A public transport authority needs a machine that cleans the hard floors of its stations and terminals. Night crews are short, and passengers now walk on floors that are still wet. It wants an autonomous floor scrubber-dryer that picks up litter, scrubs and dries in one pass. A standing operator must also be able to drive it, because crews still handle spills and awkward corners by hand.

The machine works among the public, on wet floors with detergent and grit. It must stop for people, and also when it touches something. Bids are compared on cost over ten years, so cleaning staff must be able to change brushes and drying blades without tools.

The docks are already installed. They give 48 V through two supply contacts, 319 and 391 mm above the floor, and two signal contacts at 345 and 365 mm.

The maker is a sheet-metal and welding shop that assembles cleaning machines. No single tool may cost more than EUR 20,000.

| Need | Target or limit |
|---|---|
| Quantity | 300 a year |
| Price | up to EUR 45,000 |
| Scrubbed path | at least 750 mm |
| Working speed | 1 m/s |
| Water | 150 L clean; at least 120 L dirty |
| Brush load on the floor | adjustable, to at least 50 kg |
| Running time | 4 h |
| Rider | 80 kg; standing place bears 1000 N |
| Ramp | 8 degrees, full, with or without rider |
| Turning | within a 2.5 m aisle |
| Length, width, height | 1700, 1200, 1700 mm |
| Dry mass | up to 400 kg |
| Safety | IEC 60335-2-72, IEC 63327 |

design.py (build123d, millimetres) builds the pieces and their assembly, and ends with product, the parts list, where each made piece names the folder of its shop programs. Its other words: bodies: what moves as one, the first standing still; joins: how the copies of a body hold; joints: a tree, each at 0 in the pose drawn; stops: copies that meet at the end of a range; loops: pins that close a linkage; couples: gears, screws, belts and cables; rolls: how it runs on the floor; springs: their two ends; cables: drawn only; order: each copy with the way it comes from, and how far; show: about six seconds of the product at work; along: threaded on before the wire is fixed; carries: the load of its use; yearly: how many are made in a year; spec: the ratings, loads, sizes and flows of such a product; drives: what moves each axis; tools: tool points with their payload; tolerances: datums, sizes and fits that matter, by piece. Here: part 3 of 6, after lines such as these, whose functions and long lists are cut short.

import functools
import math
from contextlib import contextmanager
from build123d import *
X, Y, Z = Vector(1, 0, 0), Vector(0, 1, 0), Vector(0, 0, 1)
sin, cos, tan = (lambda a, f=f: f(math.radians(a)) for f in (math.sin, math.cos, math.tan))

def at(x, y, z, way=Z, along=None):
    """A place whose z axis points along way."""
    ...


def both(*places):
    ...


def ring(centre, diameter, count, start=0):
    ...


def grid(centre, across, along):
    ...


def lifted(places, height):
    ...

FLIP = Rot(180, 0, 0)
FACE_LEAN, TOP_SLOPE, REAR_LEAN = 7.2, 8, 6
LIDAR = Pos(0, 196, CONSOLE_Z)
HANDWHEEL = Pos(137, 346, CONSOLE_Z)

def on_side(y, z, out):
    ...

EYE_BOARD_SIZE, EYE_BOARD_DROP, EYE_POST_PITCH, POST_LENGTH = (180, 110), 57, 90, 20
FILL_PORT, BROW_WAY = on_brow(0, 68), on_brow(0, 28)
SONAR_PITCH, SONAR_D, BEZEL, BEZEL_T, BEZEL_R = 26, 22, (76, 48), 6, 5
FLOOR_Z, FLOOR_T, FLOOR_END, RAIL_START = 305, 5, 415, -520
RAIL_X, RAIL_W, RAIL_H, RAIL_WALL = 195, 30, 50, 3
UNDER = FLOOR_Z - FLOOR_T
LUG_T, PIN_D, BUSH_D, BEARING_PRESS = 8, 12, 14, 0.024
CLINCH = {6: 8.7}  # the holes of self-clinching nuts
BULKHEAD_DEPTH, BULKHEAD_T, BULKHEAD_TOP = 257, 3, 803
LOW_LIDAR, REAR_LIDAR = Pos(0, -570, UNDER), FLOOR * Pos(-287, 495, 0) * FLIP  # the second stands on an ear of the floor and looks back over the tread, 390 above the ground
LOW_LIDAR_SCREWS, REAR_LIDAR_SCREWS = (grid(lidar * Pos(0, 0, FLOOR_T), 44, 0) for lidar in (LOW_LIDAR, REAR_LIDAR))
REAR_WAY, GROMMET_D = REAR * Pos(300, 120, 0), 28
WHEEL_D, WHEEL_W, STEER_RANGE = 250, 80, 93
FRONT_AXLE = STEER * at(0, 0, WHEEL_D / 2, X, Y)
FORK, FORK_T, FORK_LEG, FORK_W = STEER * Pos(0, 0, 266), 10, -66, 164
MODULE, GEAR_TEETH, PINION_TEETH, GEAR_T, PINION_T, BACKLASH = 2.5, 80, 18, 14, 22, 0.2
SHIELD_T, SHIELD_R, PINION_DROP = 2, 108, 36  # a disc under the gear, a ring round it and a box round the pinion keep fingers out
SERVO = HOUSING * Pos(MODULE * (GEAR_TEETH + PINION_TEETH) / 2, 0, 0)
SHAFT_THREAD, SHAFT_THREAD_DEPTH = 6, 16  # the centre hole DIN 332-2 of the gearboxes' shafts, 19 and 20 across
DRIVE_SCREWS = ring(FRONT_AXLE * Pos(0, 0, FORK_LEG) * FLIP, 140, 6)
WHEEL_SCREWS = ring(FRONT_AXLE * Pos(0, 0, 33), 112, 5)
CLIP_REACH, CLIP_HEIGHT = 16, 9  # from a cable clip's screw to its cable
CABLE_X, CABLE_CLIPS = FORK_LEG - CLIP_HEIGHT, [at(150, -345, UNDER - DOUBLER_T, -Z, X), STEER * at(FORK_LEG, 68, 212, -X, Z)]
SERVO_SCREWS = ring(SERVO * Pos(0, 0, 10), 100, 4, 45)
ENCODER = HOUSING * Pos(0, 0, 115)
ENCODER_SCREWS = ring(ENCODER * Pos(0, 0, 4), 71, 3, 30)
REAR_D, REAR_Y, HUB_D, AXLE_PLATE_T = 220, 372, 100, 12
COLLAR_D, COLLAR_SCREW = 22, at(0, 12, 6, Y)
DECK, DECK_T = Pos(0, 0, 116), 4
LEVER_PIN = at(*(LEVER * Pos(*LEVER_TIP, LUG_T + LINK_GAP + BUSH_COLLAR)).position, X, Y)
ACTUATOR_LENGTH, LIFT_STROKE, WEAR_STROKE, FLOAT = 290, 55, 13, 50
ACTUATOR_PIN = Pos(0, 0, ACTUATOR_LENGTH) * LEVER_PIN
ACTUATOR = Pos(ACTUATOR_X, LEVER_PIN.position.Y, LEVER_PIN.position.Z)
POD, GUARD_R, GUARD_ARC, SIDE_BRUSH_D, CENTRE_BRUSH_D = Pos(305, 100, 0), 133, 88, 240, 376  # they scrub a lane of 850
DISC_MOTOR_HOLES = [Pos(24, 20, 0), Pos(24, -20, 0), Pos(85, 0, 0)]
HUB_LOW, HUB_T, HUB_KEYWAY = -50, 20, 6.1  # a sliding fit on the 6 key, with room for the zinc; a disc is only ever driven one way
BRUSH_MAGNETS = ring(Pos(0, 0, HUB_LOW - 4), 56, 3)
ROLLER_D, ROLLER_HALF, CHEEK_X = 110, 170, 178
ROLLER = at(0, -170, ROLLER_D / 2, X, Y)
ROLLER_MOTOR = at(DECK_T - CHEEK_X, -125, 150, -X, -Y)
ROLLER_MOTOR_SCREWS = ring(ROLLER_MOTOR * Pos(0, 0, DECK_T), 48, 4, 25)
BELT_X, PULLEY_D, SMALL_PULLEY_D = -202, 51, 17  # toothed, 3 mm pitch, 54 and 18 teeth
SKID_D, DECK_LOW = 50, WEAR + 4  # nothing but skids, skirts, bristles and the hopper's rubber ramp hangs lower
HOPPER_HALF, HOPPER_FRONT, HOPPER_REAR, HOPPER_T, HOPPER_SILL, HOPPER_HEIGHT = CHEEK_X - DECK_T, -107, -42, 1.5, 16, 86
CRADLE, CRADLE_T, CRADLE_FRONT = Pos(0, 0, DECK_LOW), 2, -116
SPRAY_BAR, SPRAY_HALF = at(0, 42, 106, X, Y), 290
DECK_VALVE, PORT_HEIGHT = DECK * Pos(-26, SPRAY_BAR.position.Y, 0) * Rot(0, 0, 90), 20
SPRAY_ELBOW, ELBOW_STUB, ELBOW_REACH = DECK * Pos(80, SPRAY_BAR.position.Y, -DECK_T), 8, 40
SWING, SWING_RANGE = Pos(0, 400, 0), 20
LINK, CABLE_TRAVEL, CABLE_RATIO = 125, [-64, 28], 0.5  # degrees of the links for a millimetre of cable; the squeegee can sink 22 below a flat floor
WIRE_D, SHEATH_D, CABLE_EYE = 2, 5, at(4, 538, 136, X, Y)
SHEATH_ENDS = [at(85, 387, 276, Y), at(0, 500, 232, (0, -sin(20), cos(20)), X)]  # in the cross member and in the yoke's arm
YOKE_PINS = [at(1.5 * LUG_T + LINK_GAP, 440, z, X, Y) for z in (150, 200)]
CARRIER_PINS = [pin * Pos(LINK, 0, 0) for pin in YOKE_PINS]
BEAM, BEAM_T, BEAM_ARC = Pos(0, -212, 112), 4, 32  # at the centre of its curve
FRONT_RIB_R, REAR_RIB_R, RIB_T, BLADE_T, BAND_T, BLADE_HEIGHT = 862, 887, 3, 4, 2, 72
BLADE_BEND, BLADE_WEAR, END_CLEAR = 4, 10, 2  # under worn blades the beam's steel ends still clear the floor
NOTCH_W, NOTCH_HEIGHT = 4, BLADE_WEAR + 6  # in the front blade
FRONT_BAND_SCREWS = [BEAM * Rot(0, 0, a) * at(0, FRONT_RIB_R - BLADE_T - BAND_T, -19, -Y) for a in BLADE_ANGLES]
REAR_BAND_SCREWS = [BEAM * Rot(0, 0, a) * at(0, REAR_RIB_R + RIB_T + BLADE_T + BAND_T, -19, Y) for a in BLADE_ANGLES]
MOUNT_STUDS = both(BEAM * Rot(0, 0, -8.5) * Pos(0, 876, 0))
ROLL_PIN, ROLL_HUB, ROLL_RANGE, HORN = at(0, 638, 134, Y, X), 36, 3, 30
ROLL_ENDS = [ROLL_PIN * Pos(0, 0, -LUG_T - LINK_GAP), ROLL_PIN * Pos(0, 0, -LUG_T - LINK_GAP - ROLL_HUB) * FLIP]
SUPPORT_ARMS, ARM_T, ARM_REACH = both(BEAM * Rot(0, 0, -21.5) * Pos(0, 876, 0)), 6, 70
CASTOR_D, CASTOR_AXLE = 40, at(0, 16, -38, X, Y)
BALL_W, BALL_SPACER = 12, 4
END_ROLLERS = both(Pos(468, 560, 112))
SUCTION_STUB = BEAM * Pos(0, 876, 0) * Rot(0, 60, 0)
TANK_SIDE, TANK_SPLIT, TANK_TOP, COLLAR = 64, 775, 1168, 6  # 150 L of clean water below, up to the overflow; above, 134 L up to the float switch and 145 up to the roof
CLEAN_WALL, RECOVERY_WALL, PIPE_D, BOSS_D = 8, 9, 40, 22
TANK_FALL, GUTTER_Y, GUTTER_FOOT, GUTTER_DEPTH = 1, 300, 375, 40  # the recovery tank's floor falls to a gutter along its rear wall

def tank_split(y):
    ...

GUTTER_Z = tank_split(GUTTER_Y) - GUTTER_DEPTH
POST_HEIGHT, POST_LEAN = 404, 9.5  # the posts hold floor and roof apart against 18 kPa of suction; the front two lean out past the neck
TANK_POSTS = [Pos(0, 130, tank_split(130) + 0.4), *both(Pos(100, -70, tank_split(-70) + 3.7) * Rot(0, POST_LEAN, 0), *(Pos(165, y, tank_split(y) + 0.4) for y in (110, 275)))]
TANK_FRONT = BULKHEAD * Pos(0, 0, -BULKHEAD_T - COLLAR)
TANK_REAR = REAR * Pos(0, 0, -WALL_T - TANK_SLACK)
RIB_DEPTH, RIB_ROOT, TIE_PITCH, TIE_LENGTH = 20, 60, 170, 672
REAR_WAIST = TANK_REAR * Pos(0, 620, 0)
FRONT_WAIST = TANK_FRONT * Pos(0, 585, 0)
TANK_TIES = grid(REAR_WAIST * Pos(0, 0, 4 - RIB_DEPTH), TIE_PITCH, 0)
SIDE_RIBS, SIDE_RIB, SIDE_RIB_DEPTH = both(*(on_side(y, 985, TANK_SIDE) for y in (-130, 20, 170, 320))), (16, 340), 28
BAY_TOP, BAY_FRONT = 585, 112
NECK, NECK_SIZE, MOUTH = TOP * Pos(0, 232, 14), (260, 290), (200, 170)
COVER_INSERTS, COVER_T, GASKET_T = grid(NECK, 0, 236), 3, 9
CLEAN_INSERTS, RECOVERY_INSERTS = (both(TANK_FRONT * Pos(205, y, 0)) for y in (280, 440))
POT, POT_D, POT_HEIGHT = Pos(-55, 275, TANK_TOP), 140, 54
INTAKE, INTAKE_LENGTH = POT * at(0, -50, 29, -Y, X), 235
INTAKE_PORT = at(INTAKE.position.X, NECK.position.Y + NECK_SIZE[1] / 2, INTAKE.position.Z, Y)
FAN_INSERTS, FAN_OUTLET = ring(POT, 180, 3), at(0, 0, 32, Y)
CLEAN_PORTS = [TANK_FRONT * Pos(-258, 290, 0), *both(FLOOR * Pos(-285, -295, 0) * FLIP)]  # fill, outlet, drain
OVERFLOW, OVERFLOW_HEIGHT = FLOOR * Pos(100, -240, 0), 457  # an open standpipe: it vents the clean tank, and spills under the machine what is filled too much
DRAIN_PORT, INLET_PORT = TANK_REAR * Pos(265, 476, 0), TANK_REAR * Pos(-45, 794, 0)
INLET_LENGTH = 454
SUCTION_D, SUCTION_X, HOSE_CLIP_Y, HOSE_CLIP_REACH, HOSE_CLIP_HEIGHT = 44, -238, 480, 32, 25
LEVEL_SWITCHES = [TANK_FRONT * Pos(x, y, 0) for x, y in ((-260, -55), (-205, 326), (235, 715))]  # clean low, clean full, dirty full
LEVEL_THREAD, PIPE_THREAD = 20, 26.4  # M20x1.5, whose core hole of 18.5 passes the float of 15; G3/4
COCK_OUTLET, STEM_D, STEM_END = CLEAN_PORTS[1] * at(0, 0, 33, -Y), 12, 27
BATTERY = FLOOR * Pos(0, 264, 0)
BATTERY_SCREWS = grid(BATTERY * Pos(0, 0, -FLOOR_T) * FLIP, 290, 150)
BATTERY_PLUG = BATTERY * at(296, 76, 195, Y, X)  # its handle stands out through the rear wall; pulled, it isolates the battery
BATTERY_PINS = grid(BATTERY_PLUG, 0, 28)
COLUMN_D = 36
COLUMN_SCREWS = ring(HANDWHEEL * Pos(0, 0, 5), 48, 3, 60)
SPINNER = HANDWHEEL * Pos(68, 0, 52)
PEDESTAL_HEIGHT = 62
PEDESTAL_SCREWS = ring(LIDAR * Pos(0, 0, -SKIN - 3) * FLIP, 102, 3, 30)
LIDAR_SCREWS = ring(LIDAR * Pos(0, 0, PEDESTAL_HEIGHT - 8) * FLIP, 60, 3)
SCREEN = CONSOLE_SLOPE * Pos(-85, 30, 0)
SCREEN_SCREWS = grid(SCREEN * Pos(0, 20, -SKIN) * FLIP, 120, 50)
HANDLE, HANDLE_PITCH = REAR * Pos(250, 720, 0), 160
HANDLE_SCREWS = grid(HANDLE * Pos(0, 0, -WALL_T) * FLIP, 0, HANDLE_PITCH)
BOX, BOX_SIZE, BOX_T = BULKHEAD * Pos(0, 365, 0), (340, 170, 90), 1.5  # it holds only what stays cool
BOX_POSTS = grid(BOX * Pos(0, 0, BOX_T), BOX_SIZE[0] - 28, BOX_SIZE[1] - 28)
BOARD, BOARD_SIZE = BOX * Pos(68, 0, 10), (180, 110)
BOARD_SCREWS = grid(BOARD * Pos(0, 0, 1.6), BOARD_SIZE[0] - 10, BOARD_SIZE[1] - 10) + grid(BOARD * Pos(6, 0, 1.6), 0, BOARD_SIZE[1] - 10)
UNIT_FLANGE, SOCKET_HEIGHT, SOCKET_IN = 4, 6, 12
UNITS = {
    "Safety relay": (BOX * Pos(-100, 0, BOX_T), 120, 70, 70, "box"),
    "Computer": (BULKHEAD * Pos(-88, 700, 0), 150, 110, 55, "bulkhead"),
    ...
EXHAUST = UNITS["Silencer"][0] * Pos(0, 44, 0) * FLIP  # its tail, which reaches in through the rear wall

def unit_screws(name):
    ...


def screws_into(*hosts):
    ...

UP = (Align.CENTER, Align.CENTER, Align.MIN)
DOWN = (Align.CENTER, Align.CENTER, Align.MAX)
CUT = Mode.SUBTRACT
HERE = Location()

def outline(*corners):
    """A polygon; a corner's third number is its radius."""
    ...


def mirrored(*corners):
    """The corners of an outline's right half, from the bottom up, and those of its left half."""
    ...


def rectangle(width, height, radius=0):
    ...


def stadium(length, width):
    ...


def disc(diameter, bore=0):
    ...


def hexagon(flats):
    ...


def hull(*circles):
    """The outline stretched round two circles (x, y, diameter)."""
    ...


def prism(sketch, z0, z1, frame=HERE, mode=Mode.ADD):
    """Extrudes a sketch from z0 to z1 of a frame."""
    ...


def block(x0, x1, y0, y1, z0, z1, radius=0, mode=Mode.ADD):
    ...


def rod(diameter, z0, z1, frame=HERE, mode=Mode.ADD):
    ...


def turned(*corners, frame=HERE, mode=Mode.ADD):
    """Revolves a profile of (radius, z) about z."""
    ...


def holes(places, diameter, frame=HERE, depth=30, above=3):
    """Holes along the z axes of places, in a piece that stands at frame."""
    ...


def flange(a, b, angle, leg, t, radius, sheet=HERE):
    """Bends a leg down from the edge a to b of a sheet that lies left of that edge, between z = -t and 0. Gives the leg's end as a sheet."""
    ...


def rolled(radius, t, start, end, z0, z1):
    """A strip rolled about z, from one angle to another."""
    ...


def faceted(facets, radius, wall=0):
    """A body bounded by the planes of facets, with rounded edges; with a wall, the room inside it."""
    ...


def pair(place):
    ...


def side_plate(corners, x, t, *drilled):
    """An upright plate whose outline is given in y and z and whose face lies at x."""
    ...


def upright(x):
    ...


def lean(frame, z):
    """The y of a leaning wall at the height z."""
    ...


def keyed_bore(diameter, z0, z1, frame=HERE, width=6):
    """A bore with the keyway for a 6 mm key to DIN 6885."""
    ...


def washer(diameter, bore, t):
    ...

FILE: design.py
def ramp_section():
    """In y and z: its jaws grip the cradle's edge, and its lip ends 2 above the floor, 7 off the bristles."""
    back, top = HOPPER_FRONT - 0.5, DECK_LOW + CRADLE_T
    return [(-138, 2), (-135, 2), (-119, DECK_LOW - 2.5), (back, DECK_LOW - 2.5), (back, DECK_LOW + 0.05), (CRADLE_FRONT, DECK_LOW + 0.05),
            (CRADLE_FRONT, top - 0.05), (back, top - 0.05), (back, top + HOPPER_SILL - 1)]


def make_hopper_ramp():
    with BuildPart() as ramp:
        prism(outline(*ramp_section()), 0.5 - HOPPER_HALF, HOPPER_HALF - 0.5)
    return ramp.part


SPRAY_HOLES = [SPRAY_BAR * at(0, -6, x, -Y) for x in (-255, -60, 60, 255)]


def make_spray_bar():
    with BuildPart() as bar:
        prism(disc(12, 9), -SPRAY_HALF, SPRAY_HALF)
        holes(SPRAY_HOLES, 2, SPRAY_BAR, 5)
        holes([SPRAY_ELBOW], ELBOW_STUB, SPRAY_BAR, 5)
    return bar.part


def lobes(grow=0):
    with BuildSketch() as sketch:
        Circle(24 + grow)
        with PolarLocations(23, 3):
            Circle(13 + grow)
        fillet(sketch.vertices().filter_by(lambda v: Vector(v).length < 30), 5 - grow)
    return sketch.sketch


def make_brush_hub():
    with BuildPart() as hub:
        prism(lobes(), HUB_LOW, HUB_LOW + HUB_T)
        keyed_bore(20, HUB_LOW, HUB_LOW + HUB_T, width=HUB_KEYWAY)
    return hub.part


ROLLER_PIN = ROLLER * at(15, 0, -160, -X)


def make_roller_shaft():
    with BuildPart() as shaft:
        rod(15, BELT_X - 16, 194)
        holes([ROLLER_PIN], 4, ROLLER, 0, 30)
    return shaft.part


def make_skid_wheel():
    with BuildPart() as wheel:
        r = SKID_D / 2
        turned((4.1, 0.3), (r - 2, 0.3), (r, 2.3), (r, 9.7), (r - 2, 11.7), (4.1, 11.7))
    return wheel.part


# ---------------------------------------------------------------- squeegee
YOKE_LOW, YOKE_HIGH, YOKE_TOP = 133, 248, 257


def make_swing_pin():
    with BuildPart() as pin:
        turned((0, YOKE_LOW - 1.7), (9, YOKE_LOW - 1.7), (10, YOKE_LOW - 0.7), (10, UNDER - 1), (9, UNDER), (0, UNDER))
        holes([Pos(0, 0, YOKE_LOW - 1.7) * FLIP], 10, depth=24)
    return pin.part


def make_yoke_hub():
    with BuildPart() as hub:
        turned((12, YOKE_LOW), (17, YOKE_LOW), (17.5, YOKE_LOW + 0.5), (17.5, YOKE_HIGH - 0.5), (17, YOKE_HIGH), (12, YOKE_HIGH), (11.5, YOKE_HIGH - 0.5),
               (11.5, YOKE_HIGH - 21), (10.5, YOKE_HIGH - 21), (10.5, YOKE_LOW + 21), (11.5, YOKE_LOW + 21), (11.5, YOKE_LOW + 0.5))
    return hub.part


def make_yoke_fin():
    """Its arm holds the end of the cable's sheath."""
    with BuildPart() as fin:
        add(side_plate([(417.5, 136), (455, 136, 12), (455, 208, 8), (517, 222, 4), (510, 242), (470, 230, 10), (458, YOKE_TOP), (421, YOKE_TOP), (417.5, YOKE_HIGH)], 4, LUG_T, (YOKE_PINS[:1], PIN_D), (YOKE_PINS[1:], 8)))
        prism(rectangle(20, SHEATH_D + 0.5), 0, 15, upright(4).inverse() * SHEATH_ENDS[1], CUT)
        holes(SHEATH_ENDS[1:], WIRE_D + 0.5, upright(4), 18)
    return fin.part


def make_yoke_stop():
    """One wing meets the cross member at each end of the swing."""
    edge = lambda x: (x, RAIL_W / 2 / cos(SWING_RANGE) + x * tan(SWING_RANGE))
    with BuildPart() as stop:
        prism(outline(*mirrored((0, 19), edge(45), edge(65), (65, 52, 5), (15, 58, 5))), 0, LUG_T)
    return stop.part


def make_carrier_fin():
    """Its tail reaches over the front lug, between that lug's horns, to the roll hub."""
    rear, front = (end.position.Y for end in ROLL_ENDS)
    seat, clear = ROLL_PIN.position.Z + 11, ROLL_PIN.position.Z + 18
    corners = [(562, 123, 4), (581, clear, 2), (front + 1, clear), (front + 1, seat), (rear - 1, seat), (rear - 1, clear + 8, 6), (582, 215, 12), (548, 215, 12), (548, 149, 3), (525, 149, 10), (525, 123, 10)]
    return side_plate(corners, 4, LUG_T, (CARRIER_PINS[:1], PIN_D), (CARRIER_PINS[1:], 8), ([CABLE_EYE], 8.5))


def make_roll_hub():
    r = BUSH_D / 2
    with BuildPart() as hub:
        turned((r + 0.5, 0), (10.5, 0), (11, -0.5), (11, 0.5 - ROLL_HUB), (10.5, -ROLL_HUB), (r + 0.5, -ROLL_HUB), (r, 0.5 - ROLL_HUB), (r, -0.5))
    return hub.part


def make_roll_lug():
    """A horn meets the fin at each end of the roll."""
    flank = lambda up: (LUG_T / 2 / cos(ROLL_RANGE) + up * tan(ROLL_RANGE), up)
    foot = BEAM.position.Z + 5 - ROLL_PIN.position.Z
    with BuildPart() as lug:
        prism(outline(*mirrored((18, foot), (15, HORN, 3), flank(HORN), flank(14))), -LUG_T, 0)
        holes([HERE], PIN_D)
    return lug.part


def make_carrier_plate():
    with BuildPart() as plate:
        prism(outline(*mirrored((40, 574, 10), (156, 625, 10), (156, 674, 6), (56, 674, 6), (56, 641, 6))), 0, 5)
        for stud in MOUNT_STUDS:
            prism(stadium(47, 7), -1, 6, Pos(stud.position.X, stud.position.Y + 20, 0) * Rot(0, 0, 90), CUT)  # open, so that the beam breaks away
    return plate.part


def make_squeegee_beam():
    with BuildPart() as beam:
        rolled(FRONT_RIB_R - 8, 45, 90 - BEAM_ARC, 90 + BEAM_ARC, -BEAM_T, 0)
        for roller in END_ROLLERS:
            rod(40, -BEAM_T, 0, BEAM.inverse() * roller)
        prism(stadium(60, 20), -5, 1, Pos((BEAM.inverse() * SUCTION_STUB).position), CUT)
        holes(MOUNT_STUDS + END_ROLLERS, 6, BEAM)
    return beam.part


def beam_strip(radius, t, low, screws, hole, arc=BEAM_ARC, high=-BEAM_T - 1):
    with BuildPart() as part:
        rolled(radius, t, 90 - arc, 90 + arc, low, high)
        holes(screws, hole, BEAM, 12)
    return part.part


def make_front_rib():
    return beam_strip(FRONT_RIB_R, RIB_T, -34, FRONT_BAND_SCREWS, 5, high=-BEAM_T)


def make_rear_rib():
    return beam_strip(REAR_RIB_R, RIB_T, -34, REAR_BAND_SCREWS, 5, high=-BEAM_T)


def make_front_blade():
    """Its notches let the water in, and outlast its wear."""
    with BuildPart() as blade:
        add(beam_strip(FRONT_RIB_R - BLADE_T, BLADE_T, -BLADE_HEIGHT, FRONT_BAND_SCREWS, 5.5))
        for k in range(10):
            prism(stadium(2 * NOTCH_HEIGHT, NOTCH_W), -8, 3, Rot(0, 0, 6 * k - 27) * at(0, FRONT_RIB_R, -BLADE_HEIGHT, Y, Z), CUT)
    return blade.part


def make_rear_blade():
    return beam_strip(REAR_RIB_R + RIB_T, BLADE_T, -BLADE_HEIGHT, REAR_BAND_SCREWS, 5.5, BEAM_ARC + 1.6, -BEAM_T - 1)


def make_front_band():
    return beam_strip(FRONT_RIB_R - BLADE_T - BAND_T, BAND_T, -34, FRONT_BAND_SCREWS, 5.5)


def make_rear_band():
    return beam_strip(REAR_RIB_R + RIB_T + BLADE_T, BAND_T, -34, REAR_BAND_SCREWS, 5.5)


def make_beam_end():
    """It closes the channel between the blades."""
    inner, outer, low = FRONT_RIB_R + RIB_T, REAR_RIB_R - 0.05, BLADE_BEND + BLADE_WEAR + END_CLEAR - BLADE_HEIGHT
    with BuildPart() as end:
        prism(outline((inner, -BEAM_T), (inner, -35), (inner - 2.5, -35), (inner - 2.5, low), (outer + 2.5, low), (outer + 2.5, -35), (outer, -35), (outer, -BEAM_T)), -1.5, 1.5)
    return end.part


def make_suction_stub():
    with BuildPart() as stub:
        prism(disc(38, 35), -40, 100)
        split(bisect_by=Plane(Rot(0, -60, 0)))
    return stub.part


def make_support_arm():
    with BuildPart() as arm:
        prism(outline(*mirrored((15, -16, 3), (15, ARM_REACH + 15, 14))), 0, ARM_T)
        holes([Pos(0, ARM_REACH, ARM_T)], 8)
    return arm.part


def make_end_roller():
    with BuildPart() as roller:
        turned((4.1, 0.3), (12, 0.3), (14, 2), (45.5, 2), (47.5, 4), (47.5, 16), (45.5, 18), (9, 18), (9, 11.7), (4.1, 11.7))
    return roller.part


# ---------------------------------------------------------------- tanks
def tank_body(wall, corners, *shoulders):
    """A tank from its outline in y and z, with its edges rounded; with a wall, the room inside it."""
    with BuildSketch() as section:
        add(outline(*corners))
        if wall:
            offset(amount=-wall, kind=Kind.INTERSECTION)
    with BuildPart() as body:
        prism(section.sketch, -400, 400, upright(0))
        for side in both(on_side(0, 0, TANK_SIDE), *shoulders):
            split(bisect_by=Plane(side).offset(-wall), keep=Keep.BOTTOM)
        blends = body.faces().filter_by(GeomType.CYLINDER).edges().filter_by(Axis.X)
        fillet([edge for edge in body.edges() if edge not in blends], 20 - wall)
    return body.part


def on_wall(frame, z):
    return lean(frame, z), z


SPLIT_FRONT = on_wall(TANK_FRONT, tank_split(lean(TANK_FRONT, TANK_SPLIT)))


def clean_tank_body(wall=0):
    step, ledge, lip = Pos(0, BAY_FRONT, FLOOR_Z) * Rot(-90 - FACE_LEAN, 0, 0), GUTTER_Z - 4, GUTTER_Y - 10
    return tank_body(wall, [on_wall(TANK_FRONT, FLOOR_Z), on_wall(step, FLOOR_Z), (*on_wall(step, BAY_TOP), 12), on_wall(TANK_REAR, BAY_TOP), on_wall(TANK_REAR, ledge),
                            (GUTTER_FOOT - 2, ledge), (lip, tank_split(lip)), SPLIT_FRONT])


def make_clean_tank():
    with BuildPart() as tank:
        add(clean_tank_body())
        add(clean_tank_body(CLEAN_WALL), mode=CUT)
        holes(CLEAN_INSERTS, BOSS_D, depth=12)
        holes(CLEAN_PORTS, 32, depth=12)
        holes([OVERFLOW * FLIP], PIPE_D, depth=12)
        holes(LEVEL_SWITCHES[:2], LEVEL_THREAD, depth=12)
    return tank.part


def tank_neck(wall):
    with BuildPart() as neck:
        prism(rectangle(*(size - 2 * wall for size in NECK_SIZE), 40 - wall), TANK_TOP - 30, TANK_TOP + 200, Pos(0, NECK.position.Y, 0))
        split(bisect_by=Plane(NECK).offset(-wall), keep=Keep.BOTTOM)
        fillet(neck.faces().sort_by(Axis.Z)[-1].edges(), 12 - wall)
    return neck.part


def waist(place):
    """The corners of a groove across a wall, in y and z from the bottom up."""
    half = RIB_ROOT / 2
    section = ((-half - RIB_DEPTH, 0, 24), (-half, -RIB_DEPTH, 12), (half, -RIB_DEPTH, 12), (half + RIB_DEPTH, 0, 24))
    return [(*tuple((place * Pos(0, up, out)).position)[1:], radius) for up, out, radius in section]


def side_rib(wall):
    """The hollow of a rib that is sunk in a side."""
    flanks = [Rot(0, 0, 90 * k) * Pos(SIDE_RIB[k % 2] / 2, 0, -SIDE_RIB_DEPTH) * Rot(0, 115, 0) for k in range(4)]
    return faceted([*flanks, Pos(0, 0, -SIDE_RIB_DEPTH) * FLIP, Pos(0, 0, 30)], 8, -wall)


@functools.cache
def recovery_tank_body(wall=0):
    corners = [SPLIT_FRONT, (GUTTER_Y, tank_split(GUTTER_Y)), (GUTTER_FOOT, GUTTER_Z), on_wall(TANK_REAR, GUTTER_Z), *waist(REAR_WAIST),
               on_wall(TANK_REAR, TANK_TOP), on_wall(TANK_FRONT, TANK_TOP), *reversed(waist(FRONT_WAIST))]
    with BuildPart() as body:
        add(tank_body(wall, corners, on_side(0, 1104, TANK_SIDE) * Rot(-38, 0, 0)))
        add(tank_neck(wall))
        fillet(body.edges(Select.NEW), 8 + wall)
        add([rib * side_rib(wall) for rib in SIDE_RIBS], mode=CUT)
        fillet(body.edges(Select.NEW), 14 - wall)
    return body.part


def tank_mouth():
    return rectangle(*MOUTH, 20)


def make_recovery_tank():
    with BuildPart() as tank:
        add(recovery_tank_body())
        add(recovery_tank_body(RECOVERY_WALL), mode=CUT)
        prism(tank_mouth(), -12, 2, NECK, CUT)
        holes(RECOVERY_INSERTS + FAN_INSERTS + COVER_INSERTS, BOSS_D, depth=12)
        holes([DRAIN_PORT], 46, depth=12)
        holes([INTAKE_PORT, *TANK_TIES, *(tie * Pos(0, 0, -TIE_LENGTH) * FLIP for tie in TANK_TIES)], PIPE_D, depth=18)
        holes([INLET_PORT, *lifted(TANK_POSTS, POST_HEIGHT), *(post * FLIP for post in TANK_POSTS)], PIPE_D, depth=26, above=8)
        holes(LEVEL_SWITCHES[2:], LEVEL_THREAD, depth=12)
    return tank.part


def spigot(hose, plug, depth, length=38):
    r, bore = hose / 2, hose / 2 - 3
    with BuildPart() as part:
        turned((bore, -depth), (plug / 2 - 0.5, -depth), (plug / 2, 0.5 - depth), (plug / 2, 0), (plug / 2 + 6, 0), (plug / 2 + 6, 4), (r + 0.5, 4), (r + 0.5, length - 6), (r - 1, length), (bore, length))
    return part.part


def make_tank_spigot():
    return spigot(25, 32, CLEAN_WALL)


def make_outlet_spigot():
    r = STEM_D / 2
    with BuildPart() as part:
        turned((4, -CLEAN_WALL), (15.5, -CLEAN_WALL), (16, 0.5 - CLEAN_WALL), (16, 0), (22, 0), (22, 4), (r, 4), (r, STEM_END - 1), (r - 0.6, STEM_END), (4, STEM_END))
    return part.part


def make_drain_spigot():
    return spigot(38, 46, RECOVERY_WALL)


def make_fill_spigot():
    return spigot(25, 32, 5)


def make_inlet_pipe():
    with BuildPart() as pipe:
        prism(disc(PIPE_D, PIPE_D - 6), -INLET_LENGTH, 45)
    return pipe.part


def make_tank_post():
    return washer(PIPE_D, PIPE_D - 6, POST_HEIGHT)


def make_tank_tie():
    with BuildPart() as tie:
        prism(disc(PIPE_D, PIPE_D - 11), -TIE_LENGTH, 0)
    return tie.part


def make_intake_pipe():
    return washer(PIPE_D, PIPE_D - 6, INTAKE_LENGTH)


def make_fan_pot():
    with BuildPart() as pot:
        prism(disc(POT_D, POT_D - 26), 0, POT_HEIGHT)
        holes([INTAKE], PIPE_D, POT, 0, 25)
    return pot.part


def make_tank_cover():
    with BuildPart() as cover:
        prism(rectangle(MOUTH[0] + 40, NECK_SIZE[1] - 16, 30), COLLAR, COLLAR + COVER_T)
        holes(COVER_INSERTS, 11, NECK, 0, 12)
    return cover.part


def make_overflow_pipe():
    with BuildPart() as pipe:
        prism(disc(PIPE_D, PIPE_D - 6), -15, OVERFLOW_HEIGHT)
    return pipe.part


def make_lid_gasket():
    with BuildPart() as gasket:
        prism(rectangle(*(size + 30 for size in MOUTH), 30), COLLAR - GASKET_T, COLLAR)
        prism(rectangle(*(size + 4 for size in MOUTH), 20), COLLAR - GASKET_T, COLLAR, mode=CUT)
    return gasket.part


def make_fan_gasket():
    return washer(142, 112, GASKET_T)


# ---------------------------------------------------------------- console and electrics
def make_lidar_pedestal():
    top = PEDESTAL_HEIGHT
    with BuildPart() as pedestal:
        turned((42, 0), (61, 0), (61, 12), (59, top - 5), (54, top), (12, top), (12, top - 8), (42, top - 8))
        holes(PEDESTAL_SCREWS, 6, LIDAR, 26)
        holes(LIDAR_SCREWS, 5.5, LIDAR, 10, 0)
    return pedestal.part


def make_column():
    r, seat = COLUMN_D / 2, (28 - BEARING_PRESS / 2) / 2
    with BuildPart() as column:
        turned((14.5, -34), (r - 0.5, -34), (r, -33.5), (r, 0), (30, 0), (30, 5), (r, 5), (r, 17), (r - 1, 18), (14.5, 18), (seat, 17.5), (seat, 10), (12, 10), (12, -26), (seat, -26), (seat, -33.5))
        holes(COLUMN_SCREWS, 5.5, HANDWHEEL, 5, 0)
    return column.part


HANDWHEEL_PIN, SENSOR_PIN = HANDWHEEL * at(0, 14, 29, -Y), HANDWHEEL * at(0, 14, -41, -Y)


def make_column_shaft():
    with BuildPart() as shaft:
        turned((0, -52), (5.5, -52), (6.005, -51.5), (6.005, -26), (8, -26), (8, 10), (6.005, 10), (6.005, 44.5), (5.5, 45), (0, 45))
        holes([HANDWHEEL_PIN, SENSOR_PIN], 4, HANDWHEEL, 0, 30)
    return shaft.part


RIM_Z = 42


def handwheel_blank():
    with BuildPart() as wheel:
        with Locations((0, 0, RIM_Z)):
            Torus(72, 7)
        turned((0, 20), (14, 20), (15, RIM_Z), (14.8, 47), (0, 47))
        turned((0, -8), (9.5, -8), (10, 0), (9.5, 10), (0, 10), frame=Pos(68, 0, RIM_Z))
        for k in range(3):
            prism(outline((-8, RIM_Z), (-7, RIM_Z - 6), (7, RIM_Z - 6), (8, RIM_Z), (7, RIM_Z + 4.5), (-7, RIM_Z + 4.5)), 10, 70, Rot(0, 0, 120 * k) * upright(0))
        turned((0, 20), (5.7, 20), (5.3, RIM_Z), (5.4, 47), (0, 47), mode=CUT)
        turned((0, -8), (2.3, -8), (2.1, 0), (2.3, 10), (0, 10), frame=Pos(68, 0, RIM_Z), mode=CUT)
    return wheel.part


def make_handwheel():
    with BuildPart() as wheel:
        add(handwheel_blank())
        holes([Pos(0, 0, 47)], 12)
        holes([HANDWHEEL_PIN], 4, HANDWHEEL, 2, 32)
        holes([SPINNER], 6, HANDWHEEL, 20)
    return wheel.part


def make_spinner():
    with BuildPart() as spinner:
        turned((4.1, 0.3), (7, 0.3), (7, 16), (12, 23), (13, 29), (13, 35), (11, 41), (8.5, 43), (7, 43), (7, 34.7), (4.1, 34.7))
    return spinner.part


BOX_WAYS = [BOX * at(x, side * BOX_SIZE[1] / 2, 32, (0, side, 0)) for side in (-1, 1) for x in (-100, 0, 100)]


def make_control_box():
    x, y, leg = BOX_SIZE[0] / 2 - 3, BOX_SIZE[1] / 2 - 3, BOX_SIZE[2] - 3
    with BuildPart() as box:
        block(-x, x, -y, y, -BOX_T, 0)
        for a, b in (((2 - x, -y), (x - 2, -y)), ((x, 2 - y), (x, y - 2)), ((x - 2, y), (2 - x, y)), ((-x, y - 2), (-x, 2 - y))):
            flange(a, b, 90, leg, BOX_T, BOX_T)
        holes(screws_into("box") + BOX_POSTS, 5.5, BOX * FLIP, 8)
        holes(BOARD_SCREWS, 4.2, BOX * FLIP, 14)
        holes(BOX_WAYS, GROMMET_D, BOX * FLIP, 3)
    return box.part


def make_box_lid():
    with BuildPart() as lid:
        prism(rectangle(*BOX_SIZE[:2], 4), 0, BOX_T)
        holes(lifted(BOX_POSTS, BOX_T), 5.5, BOX)
    return lid.part


def make_control_board():
    with BuildPart() as board:
        prism(rectangle(*BOARD_SIZE), 0, 1.6)
        holes(BOARD_SCREWS, 3.2, BOARD)
    return board.part


def make_eye_board():
    with BuildPart() as board:
        prism(rectangle(*EYE_BOARD_SIZE), 0, 1.6)
        holes(grid(Pos(0, 0, 1.6), 0, EYE_POST_PITCH), 3.2)
    return board.part


def make_board_post():
    with BuildPart() as post:
        turned((1.15, 0.05), (8, 0.05), (8, 2), (4, 3), (4, POST_LENGTH), (1.15, POST_LENGTH))
    return post.part


# ---------------------------------------------------------------- bought parts
HEADS = {"Cap": {3: (5.5, 3), 4: (7, 4), 5: (8.5, 5), 6: (10, 6), 8: (13, 8), 10: (16, 10), 16: (24, 16)}, "Button": {4: (7.6, 2.2), 5: (9.5, 2.75), 6: (10.5, 3.3), 8: (14, 4.4)},
         "Tapping": {2.9: (5.5, 2.4), 4.2: (8, 3.5)}, "Thumb": {5: (20, 11), 8: (30, 18)}}


def make_screw(kind, d, length):
    r, h = HEADS[kind][d][0] / 2, HEADS[kind][d][1]
    head = {"Cap": [(r, 0), (r, 0.9 * h), (0.9 * r, h)], "Thumb": [(d, 0), (d, h - d), (r, h - d + 1), (r, h)]}.get(kind, [(r, 0), (r, 0.2 * h), (0.85 * r, 0.55 * h), (0.45 * r, h)])
    with BuildPart() as screw:
        turned((0, -length), (0.38 * d, -length), (d / 2, 0.12 * d - length), (d / 2, 0), *head, (0, h))
        if kind in ("Cap", "Button"):
            with BuildSketch(Plane.XY.offset(h)):
                RegularPolygon(d * (0.45 if kind == "Cap" else 0.33), 6)
            extrude(amount=-h / 2, mode=CUT)
    return screw.part


def make_shoulder_screw(length):
    with BuildPart() as screw:
        turned((0, -11), (3, -11), (3, 0), (4, 0), (4, length), (6.5, length), (6.5, length + 5.5), (0, length + 5.5))
    return screw.part


def make_peg(diameter, z0, z1):
    with BuildPart() as peg:
        rod(diameter, z0, z1)
    return peg.part


def make_ring(outside, bore, width):
    return washer(outside, bore, width)

def make_taper_race(seat, track):
    """One ring of a bearing 32007, 18 wide; the rollers run on a cone that widens upward, and are drawn with the inner ring"""
    edge = math.copysign(1, track - seat / 2)
    with BuildPart() as race:
        turned((seat / 2, 1), (seat / 2 + edge, 0), (track, 0), (track + 4, 18), (seat / 2 + edge, 18), (seat / 2, 17))
    return race.part


def make_race(outside, bore, width, corner):
    with BuildPart() as race:
        add(washer(outside, bore, width))
        chamfer(race.edges().filter_by(GeomType.CIRCLE), corner)
    return race.part


def make_clinch_nut(d, outside, height):
    with BuildPart() as nut:
        turned((d / 2, -0.9), (CLINCH[d] / 2, -0.9), (CLINCH[d] / 2, 0), (outside / 2, 0), (outside / 2, height), (d / 2, height))
    return nut.part


def make_nut(d, flats, height):
    with BuildPart() as nut:
        with BuildSketch():
            RegularPolygon(flats / 2, 6, major_radius=False)
            Circle(d / 2, mode=CUT)
        extrude(amount=height)
    return nut.part


def make_e_clip():
    with BuildPart() as clip:
        prism(disc(18.5, 9), 0, 1.1)
        block(-10, 0, -3.9, 3.9, -1, 2, mode=CUT)
    return clip.part


def make_bush(bore, outside, collar, t, length):
    with BuildPart() as bush:
        turned((bore / 2, -length), (outside / 2, -length), (outside / 2, 0), (collar / 2, 0), (collar / 2, t), (bore / 2, t))
    return bush.part


def make_shaft_collar():
    with BuildPart() as collar:
        prism(disc(COLLAR_D, 12.04), 0, 12)
        holes([COLLAR_SCREW], 5, depth=9)
    return collar.part


def p_clip(bore, reach, height, hole):
    with BuildPart() as clip:
        block(-8, reach, -7, 7, 0, 1.5)
        prism(disc(2 * height - 0.4, bore), -7, 7, at(reach, 0, height, Y))
        holes([HERE], hole)
    return clip.part


def make_cable_clip():
    return p_clip(12, CLIP_REACH, CLIP_HEIGHT, 6.6)


def make_hose_clip():
    return p_clip(SUCTION_D, HOSE_CLIP_REACH, HOSE_CLIP_HEIGHT, 5.3)


def make_cable_lug():
    with BuildPart() as lug:
        prism(hull((0, 0, 12), (12, 0, 9)), 0, 2)
        rod(8.4, 2, 16, Pos(12, 0, 0))
        holes([HERE], 6.4)
    return lug.part


def make_tank_insert():
    with BuildPart() as insert:
        turned((0, -17), (BOSS_D / 2, -17), (BOSS_D / 2, 0), (14, 0), (14, COLLAR), (4, COLLAR), (4, -14), (0, -14))
    return insert.part


def make_fill_boss():
    """Its collar is lower than those of the inserts, so that the tank slides up the bulkhead."""
    r = PIPE_THREAD / 2
    with BuildPart() as boss:
        turned((r, -12), (16, -12), (16, 0), (22, 0), (22, COLLAR - 1), (r, COLLAR - 1))
    return boss.part


def make_hose_tail():
    with BuildPart() as tail:
        add(make_nut(19, 32, 8))
        turned((9.5, -14), (PIPE_THREAD / 2, -14), (PIPE_THREAD / 2, 8), (13, 8), (13, 32), (11.5, 38), (9.5, 38))
    return tail.part


def make_lid_rest():
    with BuildPart() as trim:
        block(-231, 231, -3.5, 2, -BULKHEAD_T, 2)
        block(-231, 231, -12, 2, -BULKHEAD_T - 2, -BULKHEAD_T / 2)
        block(-232, 232, -13, 0, 0.05 - BULKHEAD_T, -0.05, mode=CUT)
    return trim.part


def make_star_nut(d):
    with BuildPart() as nut:
        turned((d / 2, 0), (9, 0), (9, 8), (22, 12), (22, 22), (d / 2, 22))
        holes(ring(Pos(0, 0, 22), 54, 6), 18)
    return nut.part


def make_castor_stem():
    """Its lower race holds the fork; the balls aren't drawn"""
    with BuildPart() as stem:
        turned((0, -14), (9, -14), (9, -11.1), (5, -11.1), (5, -7.9), (15, -7.9), (15, -5), (4, -5), (4, 49), (3, 50), (0, 50))
        prism(hexagon(13), -5, 0)
    return stem.part


def make_castor_fork():
    _, trail, drop = CASTOR_AXLE.position
    with BuildPart() as fork:
        prism(disc(32, 10.2), -11, -8)
        for x in (9.5, -11.5):
            prism(outline((-11, -9), (trail - 5, drop - 7, 5), (trail + 9, drop - 3, 5), (11, -9)), x, x + 2, upright(0))
        rod(6, -13, 13, CASTOR_AXLE)
    return fork.part


def make_castor_wheel():
    r = CASTOR_D / 2
    with BuildPart() as wheel:
        turned((3.05, -9.3), (8, -9.3), (9, -8), (r, -8, 4), (r, 8, 4), (9, 8), (8, 9.3), (3.05, 9.3))
    return wheel.part


def make_pitch_link():
    """Two rod ends, with a right-hand and a left-hand thread, their sleeve and their lock nuts, drawn as one"""
    along = at(0, 0, 0, X, Y)
    with BuildPart() as link:
        rod(8, 10, LINK - 10, along)
        for start, length in ((26, 4), (30.5, LINK - 61), (LINK - 30, 4)):
            prism(hexagon(13), start, start + length, along)
        with Locations((0, 0), (LINK, 0)):
            Cylinder(12, 8)
            Sphere(8.03, mode=CUT)
    return link.part


def make_pitch_ball():
    with BuildPart() as ball:
        Sphere(8)
        Box(20, 20, BALL_W, mode=Mode.INTERSECT)
        Cylinder(4.02, BALL_W, mode=CUT)
    return ball.part


def make_hex_post(d, flats, length, stud):
    with BuildPart() as post:
        prism(hexagon(flats), 0, length)
        rod(d, -stud, 0)
        holes([Pos(0, 0, length)], d, depth=2 * d)
    return post.part


def tyre(diameter, bore, z0, rows, count):
    """A solid tyre whose tread is cut into staggered rows of blocks."""
    r, z1 = diameter / 2, z0 + WHEEL_W
    with BuildPart() as part:
        turned((bore / 2, z0), (r - 14, z0), (r - 4, z0 + 3), (r, z0 + 9), (r, z1 - 9), (r - 4, z1 - 3), (r - 14, z1), (bore / 2, z1))
        for k in range(1, rows):
            prism(disc(diameter + 2, diameter - 5), z0 + k * WHEEL_W / rows - 1.5, z0 + k * WHEEL_W / rows + 1.5, mode=CUT)
        with Locations(*(groove for k in range(rows) for groove in ring(Pos(0, 0, z0 + k * WHEEL_W / rows), diameter, count, 180 / count * (k + 1)))):
            Box(4.6, 3, WHEEL_W / rows, align=UP, mode=CUT)
    return part.part


def make_front_wheel():
    with BuildPart() as wheel:
        add(tyre(WHEEL_D, 170, -WHEEL_W / 2, 5, 40))
        prism(disc(172, 90.2), 25, 33)
        holes(WHEEL_SCREWS, 9, FRONT_AXLE)
    return wheel.part


def make_rear_tyre():
    return tyre(REAR_D, HUB_D, 6, 5, 36)


def make_wheel_drive():
    face = FORK_LEG + FORK_T
    with BuildPart() as drive:
        turned((0, -122), (46, -122), (48, -118), (48, FORK_LEG - 2), (55, FORK_LEG), (55, face), (80, face), (80, face + 12), (62, face + 12), (62, 4.5), (0, 4.5))
        block(-12, 12, 44, 53.5, CABLE_X - 13, FORK_LEG - 2)
        prism(hull((0, 0, 20), (-42, 0, 10)), -128, -122)  # the brake's hand release
        holes(DRIVE_SCREWS, 8, FRONT_AXLE, 23, 0)
    return drive.part


def make_wheel_drive_hub():
    with BuildPart() as hub:
        turned((0, 5), (66, 5), (66, 25), (45, 25), (45, 58), (36, 80), (0, 80))
        holes(WHEEL_SCREWS, 8, FRONT_AXLE, 26)
    return hub.part


def keyed_shaft(diameter, z0, z1, collar):
    """A shaft with its key and shoulder, and a tapped centre hole at its lower end."""
    with BuildPart() as shaft:
        rod(diameter - 0.02, z0, z1)
        rod(25, z1, collar)
        block(0, diameter / 2 + 2.5, -2.98, 2.98, z0 + 1, z1 - 1)
        holes([Pos(0, 0, z0) * FLIP], SHAFT_THREAD, depth=SHAFT_THREAD_DEPTH)
    return shaft.part


def make_steering_servo():
    with BuildPart() as servo:
        prism(rectangle(90, 90, 8), 0, 10)
        rod(60, -3, 0)
        rod(80, 10, 105)
        prism(rectangle(62, 62, 6), 105, 215)
        prism(rectangle(58, 58, 10), 215, 240)
        block(-12, 12, -45, -30, 185, 210)
        holes(SERVO_SCREWS, 6.6, SERVO, 10, 0)
    return servo.part


def make_steering_output():
    return keyed_shaft(19, 0.5 - PINION_DROP, PINION_T - PINION_DROP, -3.3)


def make_steering_encoder():
    with BuildPart() as encoder:
        turned((0, -5), (30.9, -5), (30.9, 0), (40, 0), (40, 4), (22, 4), (20, 20), (0, 20))
        holes(ENCODER_SCREWS, 4.5, ENCODER, 5)
    return encoder.part


def make_encoder_magnet():
    with BuildPart() as magnet:
        turned((8.04, -16), (11, -16), (11, -6), (0, -6), (0, -11), (8.04, -11))
    return magnet.part


def make_deck_actuator():
    head = ACTUATOR_LENGTH - FLOAT - 20
    with BuildPart() as case:
        rod(32, 70, head - 38)
        block(-22, 22, -66, 22, head - 38, head, 10)
        rod(42, head - 120, head - 38, Pos(0, -42, 0))
        prism(hull((0, ACTUATOR_LENGTH, 26), (0, head - 5, 26)), -LUG_T / 2, LUG_T / 2, upright(0))
        rod(20.2, 69, head - 4, mode=CUT)
        holes([ACTUATOR_PIN], BUSH_D, ACTUATOR)
    return case.part


def make_deck_actuator_rod():
    with BuildPart() as part:
        rod(20, 20, 170)
        prism(hull((0, 0, 26), (0, 24, 16)), -4, 4, upright(0))
        holes([LEVER_PIN], BUSH_D, ACTUATOR)
    return part.part


def make_disc_motor():
    with BuildPart() as motor:
        prism(hull((0, 0, 52), (60, 0, 88)), 0, 28)
        turned((0, 28), (42, 28), (42, 82), (38, 86), (0, 86), frame=Pos(60, 0, 0))
        block(52, 68, -52, -40, 34, 54)
        holes([hole * FLIP for hole in DISC_MOTOR_HOLES], 6, depth=14)
    return motor.part


def make_disc_motor_shaft():
    return keyed_shaft(20, HUB_LOW + 0.5, HUB_LOW + HUB_T, -0.3)


def disc_brush(diameter, gutter):
    """The spray bar's water falls into a gutter in its back, and runs down through the bristles."""
    r, floor = diameter / 2, -DECK.position.Z
    with BuildPart() as brush:
        turned((r - 62, floor), (r, floor), (r - 9, -78), (r - 6, -78), (r - 6, -64), (62, -58), (55, -36), (20, -36), (20, -78), (r - 66, -78))
        prism(lobes(0.3), HUB_LOW, 0, mode=CUT)
        holes(BRUSH_MAGNETS, 11.96, depth=0, above=5)
        prism(disc(2 * gutter + 20, 2 * gutter - 20), -70, -50, mode=CUT)
        holes(ring(Pos(0, 0, -70), 2 * gutter + 8, 6), 10, depth=50)
    return brush.part


def make_side_brush():
    return disc_brush(SIDE_BRUSH_D, 76)


def make_centre_brush():
    return disc_brush(CENTRE_BRUSH_D, 137)


def make_roller_brush():
    with BuildPart() as brush:
        prism(disc(ROLLER_D, 15.2), -ROLLER_HALF, ROLLER_HALF)
        with Locations(*ring(Pos(0, 0, -ROLLER_HALF), ROLLER_D - 22, 12, 15)):
            Box(28, 9, 2 * ROLLER_HALF, align=UP, mode=CUT)
        block(-16, 16, -2.1, 2.1, -ROLLER_HALF, -157.9, mode=CUT)
    return brush.part


def make_flange_bearing():
    with BuildPart() as housing:
        for side in (1, -1):
            prism(hull((0, 0, 46), (side * 26.5, 0, 20)), 0, 8)
        rod(40, 8, 10)
        rod(24.2, -1, 14, mode=CUT)
        rod(28.2, 2.9, 7.1, mode=CUT)
        holes(grid(Pos(0, 0, 8), 53, 0), 6.6)
    return housing.part


RING_SCREW = at(0, 13.5, 13, Y)


def make_flange_bearing_ring():
    with BuildPart() as part:
        prism(disc(24, 15.01), 0, 16)
        prism(disc(28, 20), 3, 7)  # the row of balls
        holes([RING_SCREW], 5, depth=10)
    return part.part


def make_roller_motor():
    with BuildPart() as motor:
        turned((0, -125), (28, -125), (32, -120), (32, 0), (10.9, 0), (10.9, 2), (0, 2))
        holes(ROLLER_MOTOR_SCREWS, 4, ROLLER_MOTOR, 14, 0)
    return motor.part


PULLEY_SCREW = ROLLER * at(14, 0, BELT_X - 12, X)


def make_roller_pulley():
    with BuildPart() as pulley:
        turned((7.51, BELT_X - 16), (14, BELT_X - 16), (14, BELT_X - 8), (PULLEY_D / 2, BELT_X - 8), (PULLEY_D / 2, BELT_X + 8), (7.51, BELT_X + 8))
        holes([PULLEY_SCREW], 5, ROLLER, 10)
    return pulley.part


MOTOR_PULLEY_SCREW = ROLLER_MOTOR * at(10, 0, 13, X)


def make_motor_pulley():
    r, z = SMALL_PULLEY_D / 2, ROLLER_MOTOR.position.X - BELT_X
    with BuildPart() as pulley:
        turned((4.01, 8), (10, 8), (10, z - 9), (r + 3, z - 9), (r + 3, z - 8), (r, z - 8), (r, z + 8), (r + 3, z + 8), (r + 3, z + 9), (4.01, z + 9))
        holes([MOTOR_PULLEY_SCREW], 5, ROLLER_MOTOR, 9)
    return pulley.part


def make_belt():
    loop = lambda grow: hull(*((p.position.Y, p.position.Z, d + grow) for p, d in ((ROLLER, PULLEY_D), (ROLLER_MOTOR, SMALL_PULLEY_D))))
    with BuildPart() as belt:
        prism(loop(4), -7.5, 7.5)
        prism(loop(0), -7.5, 7.5, mode=CUT)
    return belt.part


def make_unit(name):
    """An electrical unit on its flange. A large one has cooling ribs, and its sockets in a row on its front; a small one has them in its long sides."""
    place, width, height, depth, _ = UNITS[name]
    with BuildPart() as unit:
        prism(rectangle(width, height, 4), 0, UNIT_FLANGE)
        prism(rectangle(width - 26, height, 4), 3, depth)
        if width > 125:
            with Locations(Pos(0, 0, depth)), GridLocations(10, 0, width // 10 - 4, 1):
                Box(6, height, 8, align=DOWN, mode=CUT)
            prism(rectangle(width - 32, 16, 2), 3, depth + SOCKET_HEIGHT, Pos(0, SOCKET_IN - height / 2, 0))
        else:
            prism(rectangle(width - 44, height + 2 * SOCKET_HEIGHT, 2), 10, 22)
        holes(unit_screws(name), 5.5, place, 4)
    return unit.part


def make_water_unit(name, diameter):
    """A filter bowl, pump or valve on its flange, with a hose tail at each end."""
    place, width, height, depth, _ = UNITS[name]
    with BuildPart() as unit:
        prism(rectangle(width, height, 4), 0, UNIT_FLANGE)
        prism(rectangle(width - 26, height, 6), 3, 34)
        rod(diameter, 34, depth)
        rod(12, -height / 2 - 14, height / 2 + 14, at(0, 0, PORT_HEIGHT, Y))
        rod(8, -height / 2 - 14, height / 2 + 14, at(0, 0, PORT_HEIGHT, Y), CUT)
        holes(unit_screws(name), 5.5, place, 4)
    return unit.part


def make_spray_elbow():
    """Its shoulder stands on the spray bar, and its stub in the bar's wall."""
    height = DECK_T + PORT_HEIGHT
    with BuildPart() as elbow:
        turned((0, -3), (ELBOW_STUB / 2 - 0.4, -3), (ELBOW_STUB / 2 - 0.1, -2.7), (ELBOW_STUB / 2 - 0.1, 0), (6, 0), (6, height - 8), (0, height - 8))
        block(-8, 8, -8, 8, height - 8, height + 8, 2)
        rod(12, 8, ELBOW_REACH, at(0, 0, height, -X))
        rod(6, -3, height, mode=CUT)
        rod(8, -4, ELBOW_REACH, at(0, 0, height, -X), CUT)
    return elbow.part


def make_drain_valve():
    place, width, height, depth, _ = UNITS["Drain valve"]
    with BuildPart() as valve:
        prism(rectangle(width, height, 4), 0, UNIT_FLANGE)
        prism(rectangle(width - 26, height, 6), 3, depth)
        rod(38, -60, 60, at(0, 0, 30, Y))
        rod(32, -60, 60, at(0, 0, 30, Y), CUT)
        holes(unit_screws("Drain valve"), 5.5, place, 4)
    return valve.part


def make_drive_pedal():
    """Its treadle is drawn up, as one with its base"""
    place, width, height, depth, _ = UNITS["Drive pedal"]
    with BuildPart() as pedal:
        prism(rectangle(width, height, 4), 0, UNIT_FLANGE)
        prism(outline((-height / 2, 3), (height / 2, 3), (height / 2, 10, 3), (-height / 2, depth, 4)), 13 - width / 2, width / 2 - 13, upright(0))
        holes(unit_screws("Drive pedal"), 5.5, place, 4)
    return pedal.part


def make_grab_handle():
    half = HANDLE_PITCH / 2
    with BuildPart() as handle:
        with BuildLine(Plane.YZ) as path:
            FilletPolyline((-half, 0), (-half, 48), (half, 48), (half, 0), radius=25)
        with BuildSketch(), Locations((0, -half)):
            Circle(10)
        sweep(path=path.line)
        holes(HANDLE_SCREWS, 8, HANDLE, 18)
    return handle.part


def make_cable_actuator():
    place, width, height, depth, _ = UNITS["Cable actuator"]
    with BuildPart() as case:
        prism(rectangle(width, height, 4), 0, UNIT_FLANGE)
        prism(rectangle(width - 26, height, 6), 3, depth)
        rod(16.2, -height / 2 - 1, 42, at(0, 0, 24, Y), CUT)
        holes(unit_screws("Cable actuator"), 5.5, place, 4)
    return case.part


def make_cable_actuator_rod():
    with BuildPart() as part:
        rod(16, -140, 10, at(0, 0, 24, Y))
    return part.part


def make_battery():
    with BuildPart() as battery:
        prism(rectangle(560, 222, 10), 0, 270)
        prism(rectangle(34, 64, 4), -40, 0, BATTERY.inverse() * BATTERY_PLUG * Pos(-1, 0, 0))
        holes(BATTERY_PINS, 10, BATTERY, 21)
        holes(BATTERY_SCREWS, 8, BATTERY, 22, 0)
    return battery.part


def make_battery_plug():
    with BuildPart() as plug:
        prism(rectangle(28, 60, 4), 0, 46)
        for pin in BATTERY_PINS:
            rod(10.02, -20, 0, BATTERY_PLUG.inverse() * pin)
        prism(rectangle(60, 76, 8), -6, 6, at(0, 0, 76, X, Y))
        prism(rectangle(44, 26, 6), -6, 6, at(0, 0, 93, X, Y), CUT)
    return plug.part


def make_fan():
    with BuildPart() as fan:
        turned((25, COLLAR), (72, COLLAR), (72, 70), (46, 78), (46, 138), (40, 146), (0, 146), (0, 20), (25, 20))
        for insert in FAN_INSERTS:
            prism(hull((50, 0, 30), (90, 0, 22)), COLLAR, COLLAR + 4, Rot(0, 0, insert.orientation.Z))
        rod(40, 60, 110, FAN_OUTLET)
        rod(34, 70, 110, FAN_OUTLET, CUT)
        holes(FAN_INSERTS, 9, POT, 0, 12)
    return fan.part


def make_float_cage():
    """Its socket slips over the intake pipe; the ball, which rises to a seat under the socket, isn't drawn"""
    upward = at(0, 0, 54, Y, X)
    with BuildPart() as cage:
        turned((0, -110), (37, -110), (38, 24), (0, 24), frame=upward)
        rod(46, 0, 24)
        turned((0, -107), (34, -107), (35, 21), (0, 21), frame=upward, mode=CUT)
        rod(PIPE_D - 0.2, 0, 14, mode=CUT)
        rod(PIPE_D - 6, 0, 40, mode=CUT)
        holes([place * Rot(0, 90, 0) for z in (-40, -64) for place in ring(upward * Pos(0, 0, z), 76, 8, 22.5)], 20, depth=8)
        holes([upward * Pos(0, 0, -107)], 20)
    return cage.part


def make_silencer():
    """A lined box outside the rear wall, which takes the fan's air in at its tail and lets it out downward."""
    place, width, height, depth, _ = UNITS["Silencer"]
    with BuildPart() as box:
        prism(rectangle(width, height, 4), 0, UNIT_FLANGE)
        prism(rectangle(width - 26, height, 6), 3, depth)
        rod(40, 0, 30, place.inverse() * EXHAUST)
        block(-27, 27, -height, height / 2 - 10, 10, depth - 10, mode=CUT)
        rod(34, -12, 30, place.inverse() * EXHAUST, CUT)
        holes(unit_screws("Silencer"), 5.5, place, 4)
    return box.part


def make_basket():
    with BuildPart() as basket:
        block(-45, 45, -90, 24, -100, 0, 8)
        block(-43, 43, -88, 25, -98, -2, 6, CUT)
        rod(46, 0, 14)
        rod(39.8, -3, 14, mode=CUT)
        holes([place for y in (-40, -65) for place in grid(Pos(0, y, -98), 44, 0)], 18, depth=3)
    return basket.part


def make_level_switch():
    with BuildPart() as switch:
        turned((0, -60), (7.5, -60), (7.5, -12), (LEVEL_THREAD / 2, -12), (LEVEL_THREAD / 2, 0), (5, 0), (5, 14), (0, 14))
        add(make_nut(10, 27, 5))
    return switch.part


def make_stop_cock():
    """An angle cock whose collet and O-ring grip the outlet's stem; they and its lever, which is open, are drawn as one with it"""
    outlet, grip = CLEAN_PORTS[1].inverse() * COCK_OUTLET, STEM_D / 2 - 0.03
    with BuildPart() as cock:
        turned((grip, STEM_END - 20), (12, STEM_END - 20), (12, 43), (5, 43), (5, 48), (0, 48), (0, 38), (4, 38), (4, STEM_END), (grip, STEM_END))
        rod(12, 8, 26, outlet)
        rod(8, 0, 26, outlet, CUT)
        prism(hull((0, 0, 16), (0, -40, 10)), 48, 52)
    return cock.part


def make_fill_coupling():
    """An elbow that faces out of the hood."""
    forward = FILL_PORT.inverse() * at(*(FILL_PORT * Pos(0, 0, 20)).position, -Y)
    with BuildPart() as coupling:
        rod(18.92, -18, 0)
        rod(28, 0, 36)
        rod(26, 0, 22, forward)
        rod(15, -18, 30, mode=CUT)
        rod(19, 0, 22, forward, CUT)
    return coupling.part


def make_depth_camera():
    with BuildPart() as camera:
        prism(stadium(90, 25), -25, 0)
        holes([Pos(x, 0, 0) for x in (-32, 16, 32)], 9, depth=2)
        prism(stadium(24, 13), -2, 1, Pos(-9, 0, 0), CUT)
        holes(grid(Pos(0, 0, -25) * FLIP, 45, 0), 3, depth=6)
    return camera.part


def make_brow_camera():
    with BuildPart() as camera:
        prism(rectangle(38.2, 50.2, 1), -3, 0)
        prism(rectangle(24, 24, 3), -12, -3, Pos(0, 8, 0))
        holes([Pos(0, 8, 0)], 8, depth=1)
    return camera.part


def make_sonar():
    with BuildPart() as sonar:
        prism(stadium(54, 26), -11, -4.7)
        for can in pair(HERE):
            rod(SONAR_D, -4.7, 5, can)
    return sonar.part


def make_low_lidar():
    with BuildPart() as lidar:
        prism(rectangle(60, 60, 4), -56, 0)
        turned((0, -108), (24, -108), (27, -102), (29, -56), (0, -56))
        holes(LOW_LIDAR_SCREWS, 4, LOW_LIDAR, 15)
    return lidar.part


def make_top_lidar():
    with BuildPart() as lidar:
        rod(100, 0, 42)
        holes(LIDAR_SCREWS, 5, LIDAR * Pos(0, 0, PEDESTAL_HEIGHT), 18)
    return lidar.part


def make_top_lidar_cap():
    with BuildPart() as cap:
        turned((0, 42), (51, 42), (51, 52), (46, 55), (0, 56))
    return cap.part


def make_screen():
    with BuildPart() as screen:
        prism(rectangle(180, 130, 10), 0, 24)
        prism(rectangle(156, 96, 2), 23, 25, mode=CUT)
        holes(SCREEN_SCREWS, 4, SCREEN, 13, 0)
    return screen.part


def make_panel_switch(head, height):
    with BuildPart() as switch:
        turned((0, -30), (11, -30), (11, 0), (15, 0), (15, 8), (9, 8), (9, height - 10), (head / 2, height - 10), (head / 2, height - 3), (head / 2 - 5, height), (0, height))
    return switch.part
